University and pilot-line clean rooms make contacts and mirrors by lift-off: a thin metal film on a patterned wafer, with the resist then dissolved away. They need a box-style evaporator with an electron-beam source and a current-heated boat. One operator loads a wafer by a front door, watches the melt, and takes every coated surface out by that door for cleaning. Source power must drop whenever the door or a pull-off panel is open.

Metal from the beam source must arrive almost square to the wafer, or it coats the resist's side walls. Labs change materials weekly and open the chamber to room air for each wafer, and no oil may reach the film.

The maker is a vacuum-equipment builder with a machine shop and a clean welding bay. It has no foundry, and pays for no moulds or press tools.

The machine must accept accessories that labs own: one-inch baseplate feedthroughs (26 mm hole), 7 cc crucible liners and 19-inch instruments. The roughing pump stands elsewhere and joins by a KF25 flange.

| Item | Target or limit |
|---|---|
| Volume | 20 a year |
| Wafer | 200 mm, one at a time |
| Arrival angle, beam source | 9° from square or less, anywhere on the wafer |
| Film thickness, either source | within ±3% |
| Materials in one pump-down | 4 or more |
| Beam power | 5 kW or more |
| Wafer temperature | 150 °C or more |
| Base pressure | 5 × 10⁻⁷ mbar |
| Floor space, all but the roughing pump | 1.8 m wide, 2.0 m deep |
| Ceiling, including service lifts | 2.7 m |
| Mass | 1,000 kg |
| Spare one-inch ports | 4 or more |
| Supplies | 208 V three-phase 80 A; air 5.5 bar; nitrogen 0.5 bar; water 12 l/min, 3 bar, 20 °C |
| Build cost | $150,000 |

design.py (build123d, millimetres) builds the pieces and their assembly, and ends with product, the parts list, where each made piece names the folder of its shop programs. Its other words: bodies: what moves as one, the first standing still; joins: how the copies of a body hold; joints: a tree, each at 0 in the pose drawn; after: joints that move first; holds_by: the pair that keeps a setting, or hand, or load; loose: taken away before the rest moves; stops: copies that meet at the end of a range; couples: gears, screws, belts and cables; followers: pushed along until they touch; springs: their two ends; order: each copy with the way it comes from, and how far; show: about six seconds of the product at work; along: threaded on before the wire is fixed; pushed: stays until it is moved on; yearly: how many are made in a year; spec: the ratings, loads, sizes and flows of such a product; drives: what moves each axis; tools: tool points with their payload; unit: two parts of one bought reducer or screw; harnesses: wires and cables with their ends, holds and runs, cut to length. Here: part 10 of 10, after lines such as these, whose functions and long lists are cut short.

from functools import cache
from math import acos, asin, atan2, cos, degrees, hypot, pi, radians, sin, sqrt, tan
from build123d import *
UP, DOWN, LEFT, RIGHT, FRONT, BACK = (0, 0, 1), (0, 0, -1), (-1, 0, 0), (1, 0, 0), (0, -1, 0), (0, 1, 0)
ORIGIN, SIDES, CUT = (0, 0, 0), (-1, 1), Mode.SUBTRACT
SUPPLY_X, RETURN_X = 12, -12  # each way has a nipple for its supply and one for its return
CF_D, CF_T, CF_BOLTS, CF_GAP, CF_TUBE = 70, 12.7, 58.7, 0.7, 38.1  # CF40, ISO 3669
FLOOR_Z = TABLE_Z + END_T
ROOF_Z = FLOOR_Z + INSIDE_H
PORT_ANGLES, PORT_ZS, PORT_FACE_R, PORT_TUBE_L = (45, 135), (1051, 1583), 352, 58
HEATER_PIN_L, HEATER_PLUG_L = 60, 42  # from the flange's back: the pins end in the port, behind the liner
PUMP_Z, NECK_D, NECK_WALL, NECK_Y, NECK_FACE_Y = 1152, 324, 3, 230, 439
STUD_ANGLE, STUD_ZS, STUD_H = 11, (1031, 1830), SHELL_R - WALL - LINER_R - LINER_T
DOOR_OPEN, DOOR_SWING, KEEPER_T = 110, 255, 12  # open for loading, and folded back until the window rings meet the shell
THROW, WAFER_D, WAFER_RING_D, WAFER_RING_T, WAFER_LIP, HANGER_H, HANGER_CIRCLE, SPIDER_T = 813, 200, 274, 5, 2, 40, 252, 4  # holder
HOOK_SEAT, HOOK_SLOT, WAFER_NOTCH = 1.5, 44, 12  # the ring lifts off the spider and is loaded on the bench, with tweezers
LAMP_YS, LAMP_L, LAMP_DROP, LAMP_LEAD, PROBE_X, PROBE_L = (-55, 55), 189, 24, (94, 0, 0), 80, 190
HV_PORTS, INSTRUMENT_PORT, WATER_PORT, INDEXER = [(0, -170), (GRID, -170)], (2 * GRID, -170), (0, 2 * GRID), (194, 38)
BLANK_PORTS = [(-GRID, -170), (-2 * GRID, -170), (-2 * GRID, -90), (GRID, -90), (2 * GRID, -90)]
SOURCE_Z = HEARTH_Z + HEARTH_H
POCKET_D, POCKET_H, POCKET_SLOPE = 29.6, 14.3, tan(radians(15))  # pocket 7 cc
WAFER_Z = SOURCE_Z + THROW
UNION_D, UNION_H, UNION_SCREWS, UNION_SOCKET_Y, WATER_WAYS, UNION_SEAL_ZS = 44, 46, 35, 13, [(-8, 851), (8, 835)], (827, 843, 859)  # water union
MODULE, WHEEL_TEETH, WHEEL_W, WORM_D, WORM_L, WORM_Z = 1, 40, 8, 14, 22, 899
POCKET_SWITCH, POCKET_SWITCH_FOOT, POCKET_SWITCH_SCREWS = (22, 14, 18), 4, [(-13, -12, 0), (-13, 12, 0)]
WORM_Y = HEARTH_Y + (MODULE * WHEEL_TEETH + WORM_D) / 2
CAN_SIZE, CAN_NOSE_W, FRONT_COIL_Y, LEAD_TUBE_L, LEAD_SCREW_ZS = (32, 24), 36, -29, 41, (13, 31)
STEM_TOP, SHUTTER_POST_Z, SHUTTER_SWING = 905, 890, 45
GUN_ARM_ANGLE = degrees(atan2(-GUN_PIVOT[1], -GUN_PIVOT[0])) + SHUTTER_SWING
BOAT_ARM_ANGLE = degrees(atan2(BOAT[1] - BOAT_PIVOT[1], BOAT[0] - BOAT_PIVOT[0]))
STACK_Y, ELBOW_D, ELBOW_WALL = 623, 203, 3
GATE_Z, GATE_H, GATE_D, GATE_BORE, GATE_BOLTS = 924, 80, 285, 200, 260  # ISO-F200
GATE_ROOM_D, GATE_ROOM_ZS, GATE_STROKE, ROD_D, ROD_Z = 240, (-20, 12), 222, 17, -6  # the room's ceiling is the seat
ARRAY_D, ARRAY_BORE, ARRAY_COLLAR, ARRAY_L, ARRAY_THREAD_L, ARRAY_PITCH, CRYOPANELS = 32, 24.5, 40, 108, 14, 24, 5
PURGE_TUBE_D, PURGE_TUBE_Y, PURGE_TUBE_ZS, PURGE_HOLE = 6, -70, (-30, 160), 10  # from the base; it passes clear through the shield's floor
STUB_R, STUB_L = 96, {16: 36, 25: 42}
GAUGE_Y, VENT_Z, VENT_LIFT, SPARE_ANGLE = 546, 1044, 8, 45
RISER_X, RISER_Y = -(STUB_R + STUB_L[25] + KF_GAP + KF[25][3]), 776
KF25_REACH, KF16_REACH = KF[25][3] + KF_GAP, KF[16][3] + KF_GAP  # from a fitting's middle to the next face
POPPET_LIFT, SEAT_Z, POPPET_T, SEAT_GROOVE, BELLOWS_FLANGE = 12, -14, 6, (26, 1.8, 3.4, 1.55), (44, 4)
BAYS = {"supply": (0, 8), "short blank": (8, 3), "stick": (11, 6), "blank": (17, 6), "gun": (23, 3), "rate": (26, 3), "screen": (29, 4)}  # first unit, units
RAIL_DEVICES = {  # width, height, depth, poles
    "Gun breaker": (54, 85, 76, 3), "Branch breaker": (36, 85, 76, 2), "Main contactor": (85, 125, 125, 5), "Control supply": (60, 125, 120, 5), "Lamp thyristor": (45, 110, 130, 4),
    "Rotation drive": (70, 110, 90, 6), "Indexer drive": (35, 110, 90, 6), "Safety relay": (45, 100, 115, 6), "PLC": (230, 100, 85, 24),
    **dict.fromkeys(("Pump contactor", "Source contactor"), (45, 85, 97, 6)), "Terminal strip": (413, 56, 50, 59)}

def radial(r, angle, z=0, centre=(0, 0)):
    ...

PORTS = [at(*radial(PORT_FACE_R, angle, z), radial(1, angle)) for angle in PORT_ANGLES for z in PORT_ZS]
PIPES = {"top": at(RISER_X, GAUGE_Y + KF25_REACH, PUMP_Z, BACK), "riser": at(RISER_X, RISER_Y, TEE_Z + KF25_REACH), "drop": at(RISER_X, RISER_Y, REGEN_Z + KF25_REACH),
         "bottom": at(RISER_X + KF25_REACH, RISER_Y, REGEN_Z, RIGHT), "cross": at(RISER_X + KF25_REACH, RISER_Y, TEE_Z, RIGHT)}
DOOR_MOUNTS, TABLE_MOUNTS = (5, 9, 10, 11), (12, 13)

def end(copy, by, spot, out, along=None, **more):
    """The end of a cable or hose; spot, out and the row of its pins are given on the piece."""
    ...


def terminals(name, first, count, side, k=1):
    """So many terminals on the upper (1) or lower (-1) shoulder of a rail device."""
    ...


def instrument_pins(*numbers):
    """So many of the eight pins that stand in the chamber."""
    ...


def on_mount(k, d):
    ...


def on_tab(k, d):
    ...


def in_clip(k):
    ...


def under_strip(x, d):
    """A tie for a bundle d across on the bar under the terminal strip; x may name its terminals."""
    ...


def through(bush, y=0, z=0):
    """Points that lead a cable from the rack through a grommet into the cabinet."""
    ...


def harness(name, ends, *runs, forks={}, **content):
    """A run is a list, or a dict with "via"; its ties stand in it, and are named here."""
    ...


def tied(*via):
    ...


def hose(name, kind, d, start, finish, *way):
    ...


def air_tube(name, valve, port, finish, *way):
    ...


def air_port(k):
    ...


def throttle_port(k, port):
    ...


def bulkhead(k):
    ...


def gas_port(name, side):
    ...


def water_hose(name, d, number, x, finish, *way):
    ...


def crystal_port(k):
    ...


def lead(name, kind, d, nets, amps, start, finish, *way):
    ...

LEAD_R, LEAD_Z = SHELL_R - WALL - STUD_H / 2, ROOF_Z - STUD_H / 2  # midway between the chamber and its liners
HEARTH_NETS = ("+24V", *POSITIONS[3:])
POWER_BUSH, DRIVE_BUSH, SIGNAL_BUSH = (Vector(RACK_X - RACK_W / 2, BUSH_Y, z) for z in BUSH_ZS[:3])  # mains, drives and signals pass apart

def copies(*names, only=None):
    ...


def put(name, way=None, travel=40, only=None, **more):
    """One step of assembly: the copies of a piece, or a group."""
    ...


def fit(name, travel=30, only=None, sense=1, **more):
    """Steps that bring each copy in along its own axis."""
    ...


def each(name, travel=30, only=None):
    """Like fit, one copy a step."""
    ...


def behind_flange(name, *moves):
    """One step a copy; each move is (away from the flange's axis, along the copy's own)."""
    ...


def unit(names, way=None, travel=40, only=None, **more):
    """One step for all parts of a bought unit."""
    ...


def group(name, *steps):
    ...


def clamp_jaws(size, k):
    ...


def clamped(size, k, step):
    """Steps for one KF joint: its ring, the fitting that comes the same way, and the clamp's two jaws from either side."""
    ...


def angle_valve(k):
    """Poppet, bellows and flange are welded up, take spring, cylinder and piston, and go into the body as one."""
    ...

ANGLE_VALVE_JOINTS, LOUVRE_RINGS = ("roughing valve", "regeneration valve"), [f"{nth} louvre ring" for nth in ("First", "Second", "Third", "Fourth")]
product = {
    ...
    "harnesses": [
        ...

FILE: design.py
        harness("Lamp leads",
                {"pins": end("Heater feedthrough-1", "weld", (0, 0, HEATER_PIN_L - CF_T), UP, BACK, pitch=4.7), **{f"lamp{k}": end(f"Lamp holder-{k}", "weld", (*LAMP_LEAD[:2], 8), UP, BACK, pitch=3.5, after="@rotor") for k in (1, 2)},
                 "probe": end("Thermocouple probe-1", "lead", (4.6, 0, 20), RIGHT)},
                {"via": ["pins", 0, radial(LEAD_R, PORT_ANGLES[0], PORT_ZS[1]), in_clip(1), 0, in_clip(2), 0, radial(LEAD_R, PORT_ANGLES[0], LEAD_Z), in_clip(3), 0, in_clip(4),
                         0, radial(146, PORT_ANGLES[0], LEAD_Z), "fork"], "dressed": True, "cover": "twisted"},
                ["fork", 180, "lamp1"], ["fork", 60, "lamp2"], ["fork", 180, "probe"],
                forks={"fork": {"at": radial(144, PORT_ANGLES[0], ROOF_Z + 25), "along": UP}}, after="@collar",
                wires=[*[[f"H{pin}", f"pins.{3 * pin - 2}", f"lamp{k}.{pin}", "AWG18 white PTFE", 4.8] for k in (1, 2) for pin in (1, 2)],
                       ["TC+", "pins.2", "probe.1", "AWG24 yellow PTFE", 0.001], ["TC-", "pins.3", "probe.2", "AWG24 red PTFE", 0.001]]),
        # The helium lines, the cold head's cable and the compressor's cord lie on the floor
        hose("Helium supply", "grey braided hose", 14, end("Helium compressor-1", "fitting", (-190, -251, 260), DOWN), end("Cold head-1", "fitting", (-208, 22, -68), DOWN),
             1440, [740, 505, 40], [560, 640, 10], [-60, 680, 10], [-190, 655, 110]),
        hose("Helium return", "grey braided hose", 14, end("Helium compressor-1", "fitting", (-130, -251, 260), DOWN), end("Cold head-1", "fitting", (-208, -22, -68), DOWN),
             1490, [780, 480, 30], [550, 615, 10], [-60, 650, 10], [-190, 610, 110]),
        lead("Cold head", "4x0.75 black cable", 7, ("HEAD1", "HEAD2", "HEAD3", "PE"), 1, end("Helium compressor-1", "lead", (-225, -225, 200), FRONT), end("Cold head-1", "lead", (72, 0, -60), RIGHT),
             1190, [720, 480, 120], [540, 680, 10], [260, 700, 20], [150, 640, 300]),
        lead("Compressor cord", "3x1.5 black cable", 8, ("COMP1", "COMP2", "PE"), 10, end("Helium compressor-1", "lead", (-225, -225, 90), FRONT), end("Compressor outlet-1", "mould", ORIGIN, DOWN),
             1220, [700, 465, 20], [400, 450, 6], [-230, 465, 8]),
        harness("Sweep leads", {"coils": end("Coil lead tube-1", "lead", (0, 0, LEAD_TUBE_L), UP, RIGHT, pitch=2), "pins": instrument_pins(5, 6, 7, 8)},
                tied("coils", 150, [105, -120, 935], on_tab(1, 3), 155, [215, -170, 925], "pins"),
                wires=[[net, f"coils.{k}", f"pins.{k}", "AWG22 orange PTFE", 1.5] for k, net in enumerate(("LAT+", "LAT-", "LONG+", "LONG-"), 1)]),
        harness("Pocket leads", {"pins": instrument_pins(1, 2, 3), "switch": end("Pocket switch-1", "lead", (-POCKET_SWITCH[0], 0, 9), LEFT)},
                {"via": ["pins", 175, [212, -145, 885], [175, -125, 830], in_clip(5), 85, in_clip(6), 65, "switch"], "cover": "white braid"},
                wires=[[net, f"pins.{k}", f"switch.{k}", "AWG20 white PTFE", 0.1] for k, net in enumerate(HEARTH_NETS, 1)]),
        lead("Indexer", "4x0.5 grey screened cable", 6, ("A+", "A-", "B+", "B-"), 2, terminals("Indexer drive", 1, 4, -1), end("Indexer motor-1", "lead", (0, -17.5, 70), FRONT),
             515, [810, 350, 1000], [720, 345, 760], under_strip(690, 6), 800, *through(DRIVE_BUSH, 8, -5), [230, 200, 580]),
        hose("Air inlet", "yellow PU hose", 6, bulkhead(4), gas_port("Air regulator", -1), 190),
        hose("Air supply", "yellow PU hose", 6, gas_port("Air regulator", 1), end("Air valve bank-1", "fitting", (27, 56, 8), RIGHT), 195, on_mount(2, 6), 380),
        hose("Vent gas", "green PU hose", 6, bulkhead(3), end("Vent valve-1", "fitting", (0, 0, -121), DOWN), 1130, [-240, 345, 630], [150, 385, 560], [300, 390, 620], [330, 450, 628], [220, 590, 720]),
        hose("Purge inlet", "green PU hose", 6, bulkhead(2), gas_port("Purge valve", 1), 215, [-250, 355, 620]),
        hose("Purge gas", "green PU hose", 6, gas_port("Purge valve", -1), end("Purge tube-1", "fitting", (0, 0, PURGE_TUBE_ZS[0]), DOWN),
             1000, [120, 395, 580], [295, 395, 605], [320, 445, 600], [220, 490, 480], [70, 530, 340]),
        air_tube("Gun shutter opening air", 1, 1, throttle_port(1, 1), 620, [355, 470, 524], [318, 455, 514], [315, 380, 514], [140, 190, 550]),
        air_tube("Gun shutter closing air", 1, 2, throttle_port(1, 2), 640, [350, 472, 530], [304, 462, 526], [310, 380, 526], [145, 200, 570]),
        air_tube("Boat shutter opening air", 2, 1, throttle_port(2, 1), 1045, [358, 490, 545], [302, 475, 540], [304, 380, 540], [0, 330, 560], [-220, 130, 560]),
        air_tube("Boat shutter closing air", 2, 2, throttle_port(2, 2), 1000, [345, 470, 552], [310, 460, 552], [315, 380, 552], [0, 320, 575], [-210, 140, 578]),
        air_tube("Gate opening air", 7, 1, air_port(1), 990, [345, 500, 590], [230, 660, 580], [60, 880, 690], [-105, 985, 860]),
        air_tube("Gate shutting air", 7, 2, air_port(2), 1020, [325, 500, 585], [215, 660, 570], [45, 880, 670], [-125, 985, 860]),
        air_tube("Roughing valve air", 4, 2, air_port(3), 1140, [300, 470, 555], [100, 480, 545], [-120, 490, 560], [-225, 540, 800]),
        air_tube("Regeneration valve air", 3, 1, air_port(4), 660, [330, 520, 545], [180, 720, 560], [30, 810, 520]),
        air_tube("Vent valve air", 5, 2, end("Vent valve-1", "fitting", (0, 56, -22), UP), 830, [310, 490, 570], [215, 590, 590], [190, 640, 700], [235, 680, 900], [215, 682, 1015]),
        water_hose("Gun supply hose", 12, 4, SUPPLY_X, end("Water feedthrough-1", "fitting", (WATER_WAYS[0][0], 0, -80), DOWN), 1135, [348, 592, 70], [250, 560, 22], [165, 510, 100], [150, 425, 255], [60, 270, 450]),
        water_hose("Gun return hose", 12, 4, RETURN_X, end("Water feedthrough-1", "fitting", (WATER_WAYS[1][0], 0, -80), DOWN), 1070, [326, 584, 90], [260, 545, 46], [180, 495, 110], [166, 425, 255], [80, 270, 450]),
        # The crystals' tubes are joined up on site
        water_hose("Crystal supply hose", 5, 2, SUPPLY_X, crystal_port(4), 1815, [347, 504, 100], [275, 484, 86], [255, 465, 300], [275, 445, 760], [400, 385, 1150], on_mount(6, 6), 570, [360, 345, 1900], [305, 310, 2040]),
        hose("Crystal link hose", "black water hose", 5, crystal_port(3), crystal_port(2), 535, [40, 330, 2050]),

        hose("Boat supply hose", "black water hose", 5, crystal_port(1), end("Boat feedthrough-1", "fitting", (4.5, 0, -125), DOWN), 920, [-170, 330, 2030], [200, 345, 1850],
             on_mount(7, 6), 2260, [385, 370, 1150], [250, 440, 780], [200, 470, 400], [182, 425, 265], [30, 200, 420], [-85, -70, 560]),
        water_hose("Boat return hose", 6, 2, RETURN_X, end("Boat feedthrough-2", "fitting", (4.5, 0, -125), DOWN), 1030, [326, 488, 115], [270, 458, 80], [210, 450, 135], [192, 425, 250], [110, 280, 390], [-75, 125, 560]),
        hose("Boat link hose", "black water hose", 6, *[end(f"Boat feedthrough-{k}", "fitting", (-4.5, 0, -125), DOWN) for k in (1, 2)], 350, [-125, 10, 560]),
    ],
    "order": [
        # Frame and cabinet
        put("End sill"), put("Front sill", FRONT, 60), put("Rear sill", BACK, 60), put("Middle sill", UP, 60), put("Foot boss", DOWN), put("Corner post", UP),
        put("Top rail", UP), put("Cross rail", UP, 60), *fit("Tube cap"), group("table", put("Table"), *fit("Tie mount", only=TABLE_MOUNTS)), put("@table", UP),
        *[step for k in range(1, 7) for step in (group(f"foot {k}", put("Levelling foot", only=[k]), put("Foot lock nut", UP, 70, [k])), put(f"@foot {k}", DOWN, 60))],
        put("Skin switch", FRONT, 60, [1]), put("Skin switch", LEFT, 60, [2]), put("Skin switch screw", only=[1, 2], path=[[0, 0, -25], [0, -60, 0]]), put("Skin switch screw", only=[3, 4], path=[[0, 0, -25], [-60, 0, 0]]),
        group("cabinet floor", put("Cabinet floor"), *fit("Earth stud", only=[2])), put("@cabinet floor", FRONT, 780), *fit("Floor screw"), *fit("Earth nut", only=[2]),
        put("Boat transformer", FRONT, 500), put("Filament transformer", FRONT, 330), *fit("Transformer screw"),
        put("Cabinet duct", path=[[0, 0, 10], [0, 120, 0]]), *fit("Duct screw"), *fit("Boat thyristor", 80), *fit("Air valve bank"), *fit("Air bank screw"),
        *fit("Purge valve", 70), *fit("Bracket screw", only=[1, 2, 5, 6]), *[put(name, only=only, path=[[0, -80, 0], [0, 0, -100], [0, -640, 0]]) for name, only in (("Air regulator", [1]), ("Bracket screw", [3, 4]))],
        *fit("Skin stud"), *fit("Earth bar"), *fit("Earth bolt"),
        # Control rack
        group("rack", put("Rack post"), put("Rack cross rail", FRONT, 50), put("Rack side rail", LEFT, 50), put("Post plug", UP), put("Rack floor", DOWN), put("Rack shelf", UP), put("Panel rail", BACK),
              put("Bezel rail", FRONT), put("Bezel stile", FRONT), put("Rack hinge plate", BACK), put("Lock keeper", BACK),
              *fit("Rivet nut", 15), group("rack side", put("Left rack side"), *fit("Tie mount", only=[8, 14])), put("@rack side", LEFT),
              put("Right rack side", RIGHT), *fit("Rack side screw", only=range(1, 13)), put("Rack grommet", LEFT),
              group("switchgear", put("Switchgear plate"), *fit("DIN rail"), *fit("Rack duct"), *fit("Lacing bar"), unit(["Isolator switch", "Isolator shaft"], BACK, 30), *fit("Rail screw", 100),
                    *fit("Board standoff"), *fit("Interlock board"), *fit("Board screw")),
              put("@switchgear", path=[[0, -80, 0], [0, 0, 1120]]), *fit("Rack side screw", only=range(13, 17))),
        put("@rack", RIGHT, 620), *each("Rack bolt", 130), *fit("Mains gland", 20), *fit("Gland nut", 20),
        *[put(name, BACK, 220) for name in RAIL_DEVICES if name != "Branch breaker"],
        *each("Branch breaker", 220), put("Comb busbar", BACK, 170), *fit("Busbar screw", 170),
        group("screen panel", put("Screen panel"), unit(["Touchscreen", "Touchscreen glass"], FRONT, 60), *fit("Touchscreen screw"), put("Start button", FRONT, 50),
              unit(["Stop button base", "Emergency stop button"], FRONT, 50), *fit("Button nut", 50)),
        group("rate panel", put("Rate panel"), *[unit(["Rate controller", "Rate display"], FRONT, 210, [k]) for k in (1, 2)], *fit("Rate screw")),
        group("stick panel", put("Stick panel"), put("Stick holster", FRONT), *fit("Holster screw")),
        put("Gun supply", FRONT, 620), put("Short blank panel", FRONT, 60), put("Lead grommet", FRONT, 60), put("@stick panel", FRONT, 60), put("Blank panel", FRONT, 60), put("Gun controller", FRONT, 390),
        put("@rate panel", FRONT, 260), put("@screen panel", FRONT, 110), put("Panel screw", only=[9], path=[[0, -14, 0], [0, 0, 120], [0, -60, 0]]),
        *fit("Panel screw", 60, [k for k in range(1, 4 * len(BAYS) + 1) if k != 9]), unit(["Earthing stick", "Stick guard", "Stick tip"], UP, 280),
        # Chamber
        group("chamber", put("Chamber floor"), put("Chamber shell", UP), put("Chamber rib", UP, 1130), put("Chamber cheek", UP, 1100), put("Hinge jamb", FRONT), put("Latch jamb", FRONT),
              put("Chamber roof", UP), put("Chamber lug", LEFT), *fit("Liner stud", only=range(1, 9)), *fit("Lead clip"),
              group("baffle", put("Baffle ring"), *[put("Long baffle slat", BACK, only=[k]) for k in (1, 2, 3)], put("Short baffle slat", LEFT, 300)),
              *fit("Pump neck", 100), put("@baffle", BACK, 220), *fit("Neck flange"), *fit("Port tube"), *fit("Port flange"),
              *fit("Earth stud", only=[1]), *fit("Earth nut", only=[1])),
        put("@chamber", UP, 60), *each("Chamber bolt", 45, [1, 2, 3, 5, 6]), put("Chamber bolt", only=[4], path=[[0, 0, 45], [60, 0, 0], [0, -200, 0]]), *fit("Tie mount", only=[1, 2, 3, 4, 6, 7]), *fit("Tie mount screw"),
        *fit("Port gasket"), *fit("Port blank", sense=-1), put("Heater feedthrough", radial(1, PORT_ANGLES[0]), 115), *behind_flange("Port bolt", (0, 36), (20, 0), (0, -140)), *fit("Port nut"), put("Thermocouple plug", DOWN),
        # The collar with its lamps is wired before the liners go in
        group("collar", put("Collar flange"), put("Collar tube", UP), put("Collar lid", UP), put("Housing seal", UP), put("Rotary housing", UP), *fit("Housing nut", 160), put("Rotor seal", UP, 70),
              group("rotor", put("Rotor shaft"), unit(["Rotor bearing outer", "Rotor bearing inner"], UP, 100, [1]), put("Bearing sleeve", UP, 90), put("Bearing spacer", UP, 90),
                    unit(["Rotor bearing outer", "Rotor bearing inner"], UP, 70, [2]), put("Rotor clip", LEFT)),
              put("Thermal cut-out", UP), *fit("Cut-out screw"), *fit("Thermocouple probe", 160), *fit("Heater post", 160), put("Heat shield", DOWN, 160),
              put("Lamp reflector", DOWN, 160), *[unit(["Lamp holder", "Quartz lamp"], DOWN, 160, [k]) for k in (1, 2)], *fit("Lamp screw", 160), put("@rotor", UP, 320)),
        put("Collar seal", UP), put("@collar", UP, 100), *fit("Collar screw", 40),
        put("Right liner", path=[radial(-20, STUD_ANGLE), [0, -90, 0], [0, 0, -35], [0, -510, 0]]), put("Left liner", path=[radial(20, -STUD_ANGLE), [0, -90, 0], [0, 0, -35], [0, -510, 0]]), *fit("Liner nut", only=range(1, 5)),
        put("Roof liner", path=[[0, 0, -120], [0, -600, 0]]), put("Liner nut", only=range(5, 9), path=[[0, 0, -120], [0, -600, 0]]),
        # Feedthroughs and actuators
        put("Floor seal", UP), put("Blank plug", UP, 60), put("High voltage feedthrough", UP, 140), put("Feedthrough insulator", UP, only=[1, 2]), put("Insulator seal", UP), put("Boat feedthrough", UP, 140),
        put("Instrument feedthrough", UP, 80), put("Water feedthrough", UP, 200),
        put("Feedthrough insulator", DOWN, 130, [3, 4]), put("Floor nut", DOWN, 130), put("Shield cup", UP, 80), *fit("Cup screw", 12), put("Stem housing", UP, 150), put("Stem bush", DOWN, 140, [1, 2, 3]), put("Stem seal", UP), put("Lantern", DOWN, 140),
        put("Shutter stem", UP, 170), put("Indexer stem", UP, 90), put("Stem collar", UP, 110), *fit("Collar set screw", 12), put("Beam coupling", DOWN, 80, [1, 2, 3]),
        *[unit(["Shutter actuator", "Actuator shaft"], DOWN, 50, [k]) for k in (1, 2)], unit(["Indexer motor", "Indexer motor shaft"], DOWN, 50), *fit("Actuator screw", 200), put("Coupling set screw", only=range(1, 7), path=[[32, 0, 0], [0, 0, -200]]),
        put("Gun leg", UP), put("Drive leg", path=[[0, 0, 250], [0, -500, 0]]), put("Deck leg", UP, 12),
        # Electron gun and its indexer
        group("gun", put("Gun body"),
              group("hearth", put("Hearth spindle"), put("Hearth", UP), unit(["Hearth bearing outer", "Hearth bearing inner"], DOWN, 130, [2])),
              put("@hearth", UP, 150), put("Worm wheel", DOWN, 100), *fit("Wheel set screw", 45),
              put("Worm", RIGHT, 100, lead=pi * MODULE, at=[0, WORM_Y, WORM_Z]), *[unit(["Worm bearing outer", "Worm bearing inner"], way, 60, [k]) for k, way in ((1, LEFT), (2, RIGHT))],
              put("Gun plate", DOWN, 70), *fit("Gun body screw"), unit(["Hearth bearing outer", "Hearth bearing inner"], DOWN, 70, [1]),
              group("union", put("Gun cooler"), put("Gun supply tube", BACK, 70), put("Gun return tube", BACK, 70), put("Water union", FRONT), put("Union seal", UP, 60)),
              put("@union", DOWN, 60), *fit("Union screw", 60), *fit("Cooler screw", 60), put("Pocket cam", DOWN), *fit("Cam set screw"),
              put("Crucible", UP), put("Charge", UP), put("Hearth cover", UP), *fit("Cover screw"), *fit("Emitter insulator"), *fit("Insulator screw"),
              group("cathode", put("Cathode block"), put("Filament", UP), *fit("Filament set screw"), put("Beam former", UP), *fit("Former screw")), put("@cathode", FRONT), *fit("Cathode screw"),
              put("Anode", LEFT, 80), *fit("Anode screw"), put("Pole plate", LEFT, only=[1]), put("Pole plate", RIGHT, 50, [2]),
              group("sweep coils", put("Coil can"),
                    *[step for k, way in enumerate((BACK, BACK, RIGHT), 1) for step in (group(f"coil {k}", put("Coil core", only=[k]), put("Sweep winding", only=[k], in_place="wound")), put(f"@coil {k}", way, 60))],
                    *fit("Can screw"), *fit("Coil lead tube"), *fit("Lead set screw")),
              put("@sweep coils", UP), *fit("Pole screw"), put("Gun magnet", BACK, 60)),
        unit(["Pocket switch", "Switch roller"], UP), *fit("Pocket switch screw"),
        put("@gun", path=[[0, 0, 90], [0, -500, 0]]), *fit("Gun leg screw", 14),
        put("Left strap", path=[[0, 0, 12], [0, -260, 0]]), put("Right strap", path=[[0, 0, 12], [0, -260, 0]]), *fit("Strap nut"), *fit("Strap screw", 120),
        put("Beam coupling", RIGHT, 20, [4]),
        group("drive block", put("Drive block"), put("Drive shaft", RIGHT, 70), *[unit(["Drive bearing outer", "Drive bearing inner"], way, 40, [k]) for k, way in ((1, LEFT), (2, RIGHT))],
              put("Sprocket", RIGHT, only=[1]), *fit("Sprocket set screw", only=[1])),
        put("@drive block", path=[[16, 0, 0], [0, 0, 150]]), *fit("Drive block screw", 90), *fit("Coupling set screw", only=[7, 8]),
        group("gearbox", unit(["Mitre gearbox", "Mitre input", "Mitre output"]), put("Sprocket", LEFT, only=[2]), *fit("Sprocket set screw", only=[2])),
        put("@gearbox", path=[[0, 0, 18], [0, -60, 0], [0, 0, 150]]), *fit("Gearbox screw", 60), put("Chain", in_place="opened"),
        # Boat, deck and shutters
        put("Boat post", UP), put("Gun shutter post", UP), put("Boat shutter post", UP), put("Shutter post screw", path=[[12, 0, 0], [0, 0, 260]]),
        group("deck", put("Deck"), put("Lead tab", DOWN, only=[1])), put("@deck", path=[[0, 0, 150], [0, -520, 0]]), *fit("Deck screw"), put("Rear shield", UP, 160), put("Side shield", UP), *fit("Shield screw", 160),
        put("Boat arm", UP), *fit("Boat arm screw"), put("Boat", UP), put("Boat clamp", UP), *fit("Boat clamp screw"),
        put("Gun shutter arm", radial(1, GUN_ARM_ANGLE), 30), put("Boat shutter arm", radial(1, BOAT_ARM_ANGLE), 30),
        group("gun disc", put("Gun shutter disc"), put("Shutter hub", UP, only=[1])), put("@gun disc", radial(1, GUN_ARM_ANGLE)),
        group("boat disc", put("Boat shutter disc"), put("Shutter hub", UP, only=[2])), put("@boat disc", radial(1, BOAT_ARM_ANGLE)), *fit("Shutter arm screw", 15),
        # Rotation drive, holder and crystal heads
        group("motor mount", put("Lower motor plate"), put("Motor post", UP), *fit("Motor post screw", only=[1, 2, 3, 4]), put("Motor hub", DOWN), *fit("Hub screw")),
        put("@motor mount", UP, 80), *fit("Hub set screw"), put("Jaw coupling", UP, 80), put("Upper motor plate", UP), *fit("Motor post screw", only=[5, 6, 7, 8]),
        unit(["Rotation motor", "Rotation motor shaft"], UP, 60), *fit("Motor screw", 70), *fit("Jaw set screw", 20),
        group("holder", put("Holder spider"), put("Holder hub", UP)),
        put("@holder", path=[[0, 0, -40], [0, -450, 0]]), put("Holder cross screw", path=[[50, 0, 0], [0, 0, -40], [0, -450, 0]]),
        group("wafer ring", put("Wafer ring"), put("Holder post", UP), put("Wafer", UP, 60)), put("@wafer ring", path=[[0, 0, 2], [HOOK_SLOT, 0, 0], [0, 0, -20], [0, -450, 0]]),
        put("Roof seal", DOWN), *[unit(["Crystal head", "Crystal"], DOWN, 60, [k]) for k in (1, 2)], *fit("Roof nut"), put("Crystal oscillator", UP), put("Sensor water tube", UP),
        # Rear plates and panes
        group("socket plate", put("Socket plate"), put("Outlet box", FRONT), put("Pump socket", BACK), *fit("Socket screw"),
              put("Outlet cord", BACK, 60), put("Cord saddle", DOWN), *fit("Saddle screw"), put("Compressor outlet", DOWN, 20)), put("@socket plate", BACK, 60),
        group("gas plate", put("Gas plate"), *fit("Bulkhead union"), *fit("Bulkhead nut")), put("@gas plate", BACK),
        group("panes", put("Upper pane"), put("Lower pane", FRONT), put("Pane cleat", BACK), *fit("Pane washer"), *fit("Pane lap screw"), *fit("Pane nut")), put("@panes", BACK), *fit("Pane screw"), *fit("Pane post washer"), *fit("Pane post screw"), *fit("Pane sill screw"),
        put("Water bracket", BACK), *fit("Rear plate screw"), unit(["Water regulator", "Sight tube", "Water barb", "Flow switch"], LEFT, 70), *fit("Water screw", 20),
        # Door
        group("door", put("Door stile"), put("Door skin", FRONT), put("Door end", DOWN, only=[1]), put("Door end", UP, only=[2]), put("Door stiffener", BACK, 110),
              *fit("Window tube"), *fit("Flap gland", 50), *fit("Window flange"), put("Door lug", LEFT), put("Hinge keeper", FRONT), put("Latch keeper", RIGHT), *fit("Switch key"), *fit("Handle post"), put("Handle bar", FRONT),
              *fit("Liner tab"), *fit("Liner stud", only=range(9, 13)), put("Stem bush", BACK, 110, [4, 5]),
              *fit("Window seal"), *fit("Window glass"), *fit("Window cushion"), *fit("Window ring"), *each("Window screw", 22),
              *fit("Cover glass", 110, sense=-1), *fit("Glass clip", 110, sense=-1), *fit("Flap seal"),
              *[step for k in (1, 2) for step in (group(f"flap {k}", put("Flap shaft", only=[k]), put("Window flap", BACK, only=[k])), put(f"@flap {k}", BACK, 170))],
              *fit("Flap washer"), put("Flap clip", LEFT), *fit("Flap lever"), *fit("Lever set screw"), put("Door liner", BACK), *fit("Liner nut", only=range(9, 13)),
              put("Hinge link", DOWN, 50), put("Hinge washer", LEFT, only=[3, 4]), put("Hinge pin", UP, 70, [3, 4]), put("Hinge clip", LEFT, only=[3, 4]), *fit("Keeper washer"), *fit("Keeper screw"), put("Door seal", BACK)),
        put("Hinge washer", UP, only=[1, 2]), put("@door", path=[[-1, -4, 0], [0, -150, 0]]), put("Hinge pin", UP, 70, [1, 2]), put("Hinge clip", LEFT, only=[1, 2]),
        unit(["Latch body", "Latch pawl"], RIGHT), *fit("Latch screw", 55), put("Door switch", BACK, 30), *fit("Door switch screw"),
        # Pump stack
        group("elbow", put("Elbow inlet"), put("Elbow outlet", DOWN), put("Reducing flange", FRONT), put("Stack flange", DOWN, only=[1]), *fit("KF25 stub"), *fit("KF16 stub", only=[1, 2, 3])),
        put("Neck ring", BACK), put("@elbow", BACK), *behind_flange("Neck claw nut", (0, 5), (100, 0)), *each("Neck claw"), *fit("Neck claw bolt", 58),
        group("gate valve", put("Gate valve body"),
              group("gate", put("Gate carriage"), put("Carriage glide", DOWN), put("Gate spring", FRONT), put("Gate", FRONT, 160), *fit("Wedge shoe", 50), *fit("Gate pin", 50), put("Gate seal", UP)), put("@gate", BACK, 280),
              group("bonnet", put("Bonnet half", only=[1]), put("Bonnet half", UP, only=[2]), put("Bonnet flange", FRONT, 80), *fit("Gate actuator head"), *fit("Rod seal"), *fit("Rod bush")),
              put("Bonnet seal", BACK, 90), put("@bonnet", BACK, 100), *fit("Bonnet screw", 40), *fit("Gate rod", 300),
              group("gate piston", put("Gate piston"), *fit("Piston magnet"), *fit("Piston seal", only=[1])), put("@gate piston", BACK),
              *fit("Cylinder pin"), *fit("Cylinder gasket"), *fit("Gate cylinder"), *fit("Cylinder flange", 260), *fit("Cylinder screw"),
              group("cylinder cap", put("Gate cylinder cap"), put("Piston seal", FRONT, only=[2])), put("@cylinder cap", BACK),
              *fit("Gate switch"), *fit("Gate switch screw"), *fit("Air fitting", only=[1, 2]),
              group("spool", put("Spool tube"), *fit("Stack flange", only=[2, 3])), put("Stack ring", DOWN, only=[2]), put("@spool", DOWN),
              *each("Gate claw", 20, range(13, 25)), *fit("Gate claw bolt", 100, range(13, 25))),
        put("Stack ring", DOWN, only=[1]), put("@gate valve", path=[[0, 0, -8], [0, 300, 0]]), *each("Gate claw", 20, range(1, 13)), *each("Gate claw bolt", 38, range(1, 13)),
        group("cryopump", put("Cryopump base"), put("Purge tube", UP, 50), put("Regeneration elbow", DOWN), *fit("Pipe flange", only=[11]), put("Cold head", DOWN, 290), put("Cryopump vessel", UP, 290),
              *fit("Stack flange", only=[4]), *fit("Relief valve"), put("Radiation shield", UP, 240), *fit("Stage screw", 240),
              group("cold array", put("Array sleeve"), *[put(name, DOWN, 120, [k + 1]) for k in range(CRYOPANELS) for name in ("Cryopanel", "Charcoal pad", "Panel spacer")][:-1], *fit("Array nut")),
              put("@cold array", UP, 200), *fit("Array screw", 90),
              group("louvre", put("Louvre cross"), *[put(name, UP) for name in reversed(LOUVRE_RINGS)]), put("@louvre", UP, 50), *fit("Louvre screw", 50)),
        put("Stack ring", DOWN, only=[3]), put("@cryopump", DOWN), *each("Pump claw nut", 15), *each("Pump claw"), *each("Pump claw bolt", 50),
        # Roughing line and gauges
        group("roughing line",
              *[group(f"{name} pipe", put(f"{name.title()} pipe"), *fit("Pipe flange", only=[2 * k - 1, 2 * k])) for k, name in enumerate(PIPES, 1)],
              angle_valve(1), angle_valve(2), put("@riser pipe"), *fit("KF16 stub", only=[4]),
              *clamped(25, 4, put("KF25 elbow", UP, only=[1])), *clamped(25, 2, put("@top pipe", FRONT)), *clamped(25, 1, put("@angle valve 1", FRONT)),
              *clamped(25, 3, put("KF25 tee", DOWN)), *clamped(25, 9, put("@cross pipe", RIGHT)), *clamped(25, 10, put("KF25 blank", RIGHT)),
              *clamped(25, 6, put("@drop pipe", DOWN)), *clamped(25, 5, put("KF25 elbow", DOWN, only=[2])), *clamped(25, 7, put("@bottom pipe", RIGHT)),
              *clamped(25, 8, put("@angle valve 2", RIGHT)),
              *clamped(16, 4, put("KF16 tee", BACK, only=[2])), *clamped(16, 8, put("Foreline gauge", UP)), *clamped(16, 7, unit(["Ball valve", "Ball valve lever"], DOWN)),
              *clamped(16, 9, put("Pirani gauge", DOWN))),
        *fit("KF25 ring", 12, [11, 12]), put("@roughing line", LEFT, 500, turn={"at": [0, GAUGE_Y, PUMP_Z], "axis": RIGHT, "angle": 2}), *clamp_jaws(25, 11), *clamp_jaws(25, 12),
        *clamped(25, 13, put("Ion gauge", RIGHT)), *clamped(16, 1, put("KF16 tee", RIGHT, only=[1])), *clamped(16, 6, put("Vacuum switch", UP)),
        *clamped(16, 5, unit(["Vent valve", "Vent valve stem"], DOWN, 20)), *clamped(16, 2, *fit("KF16 blank", 15, [1], -1)), *clamped(16, 3, *fit("KF16 blank", 15, [2], -1)),
        # The rack's door, once the wiring is done, and the compressor
        group("rack door", put("Rack door"), put("Rack hinge bush", FRONT), *fit("Earth stud", only=[3]), *fit("Earth nut", only=[3]), *fit("Tie mount", only=DOOR_MOUNTS),
              put("Outlet grille", BACK), put("Filter fan", BACK, 90), *fit("Grille screw"),
              unit(["Lock plate", "Lock lever"], BACK), *fit("Handle screw", only=[3, 4]), put("Lock cam", FRONT), put("Lock cam washer", FRONT), *fit("Lock cam screw")),
        put("@rack door", path=[[13, 0, 0], [0, 150, 0]]), put("Rack hinge pin", only=[1], path=[[0, 0, -29], [0, 60, 0]]), put("Rack hinge pin", UP, only=[2]),
        unit(["Isolator bezel", "Isolator handle"], BACK), put("Handle screw", only=[1, 2], path=[[0, -85, 0], [0, 0, 260]]), put("Rack lid", UP), *fit("Rack lid screw"),
        unit(["Helium compressor", "Compressor front"], BACK, 100),
        put("Terminal boot", DOWN, 40, [1, 2]), put("Terminal boot", UP, 40, [3, 4]),
        # Skins
        group("front skin", put("Front skin"), put("Skin hanger", BACK, only=[1, 2, 3, 4]), put("Skin grommet", BACK, only=[1, 2, 3, 4]), *fit("Recessed pull", only=[1, 2])), put("@front skin", FRONT, 60),
        group("side skin", put("Side skin"), put("Skin hanger", RIGHT, only=[5, 6, 7, 8]), put("Skin grommet", RIGHT, only=[5, 6, 7, 8]), *fit("Recessed pull", only=[3, 4])), put("@side skin", LEFT, 60),
    ],
    "tools": [{"on": "Wafer ring-1", "at": [0, 0, WAFER_Z], "payload_kg": 2}],
    "show": [
        {"move": {"isolator": 90}, "seconds": 0.4},
        {"move": {"vent valve": VENT_LIFT, "latch": 90, "gun shutter": -SHUTTER_SWING}, "seconds": 0.4},
        {"move": {"door": DOOR_OPEN}, "seconds": 1.2},
        {"move": {"gun shutter": 0, "boat shutter": SHUTTER_SWING, "rotation": 80}, "seconds": 0.7},
        {"move": {"indexer": 90 * WHEEL_TEETH, "rotation": 220}, "seconds": 1.2},
        {"move": {"gun shutter": -SHUTTER_SWING, "boat shutter": 0, "rotation": 280}, "seconds": 0.6},
        {"move": {"door": 0, "vent valve": 0}, "seconds": 1.2},
        {"move": {"latch": 0, "roughing valve": POPPET_LIFT}, "seconds": 0.4},
        {"move": {"roughing valve": 0, "lower flap": 90, "upper flap": 90}, "seconds": 0.4},
        {"move": {"gate": GATE_STROKE}, "seconds": 0.6},
        {"move": {"gun shutter": 0, "rotation": 400}, "light": True, "seconds": 1},
    ],
    "spec": {
        "grams": 830000,  # an estimate: with the compressor, without water or roughing pump
        "volts": 208, "watts": 13000, "mbar": 2e-7, "bake_c": 100, "wafer": WAFER_D, "rpm": 20, "bar": 5.5, "range_c": [20, 200], "meets": ["N2", "water"],
        "hot": {"Filament-1": 2400, "Boat-1": 1600, "Quartz lamp-1": 600, "Quartz lamp-2": 600, "Lamp holder-1": 250, "Lamp holder-2": 250},
        "flows": [
            {"of": "water", "bar": 3, "in": [WATER_WAYS[0][0], WATER_PORT[1], FLOOR_Z - 76], "out": [WATER_WAYS[1][0], WATER_PORT[1], FLOOR_Z - 76], "bore": 3},
            {"of": "air", "bar": 1, "in": [-STUB_R - 10, GAUGE_Y, PUMP_Z], "out": [RISER_X, RISER_Y - KF25_REACH - 10, PUMP_Z], "open": {"roughing valve": POPPET_LIFT}, "shut": {"roughing valve": 0}},
            {"of": "air", "bar": 1, "in": [0, STACK_Y, GATE_Z + GATE_H], "out": [0, STACK_Y, GATE_Z - GATE_H], "open": {"gate": GATE_STROKE}, "shut": {"gate": 0}},
        ],
        "vacuum": copies("Chamber floor", "Chamber roof", "Chamber shell", "Chamber cheek", "Door skin", "Collar tube", "Collar lid", "Pump neck", "Reducing flange", "Elbow inlet", "Elbow outlet", "Spool tube",
                         "Gate valve body", "Bonnet half", "Bonnet flange", "Cryopump vessel", "Cryopump base", "Angle valve body"),
        "wetted": copies("Hearth", "Hearth spindle", "Water union", "Gun supply tube", "Gun return tube", "Sensor water tube"),
        "mates": [
            ["Port flange-1", "CF40 flange", list(PORTS[0].position), radial(1, PORT_ANGLES[0])], ["Neck flange-1", "ISO-K320 flange"], ["Reducing flange-1", "ISO-K320 flange"],
            ["Stack flange-1", "ISO-K200 flange"], ["Pipe flange-10", "KF25 flange"], ["KF25 stub-2", "KF25 flange"], ["KF16 stub-2", "KF16 flange"],
            ["Chamber floor-1", "baseplate hole 26", [*BLANK_PORTS[0], FLOOR_Z], UP], ["Blank plug-1", "baseplate bolt 25.4"], ["Hearth-1", "pocket 7cc", [0, 0, SOURCE_Z - POCKET_H], UP],
            ["Crucible-1", "liner 7cc"], ["Wafer ring-1", "wafer pocket 200"], ["Gate valve body-1", "ISO-F200 flange", [0, STACK_Y, GATE_Z + GATE_H / 2], UP], ["Panel rail-1", "rack 19"],
        ],
    },
}
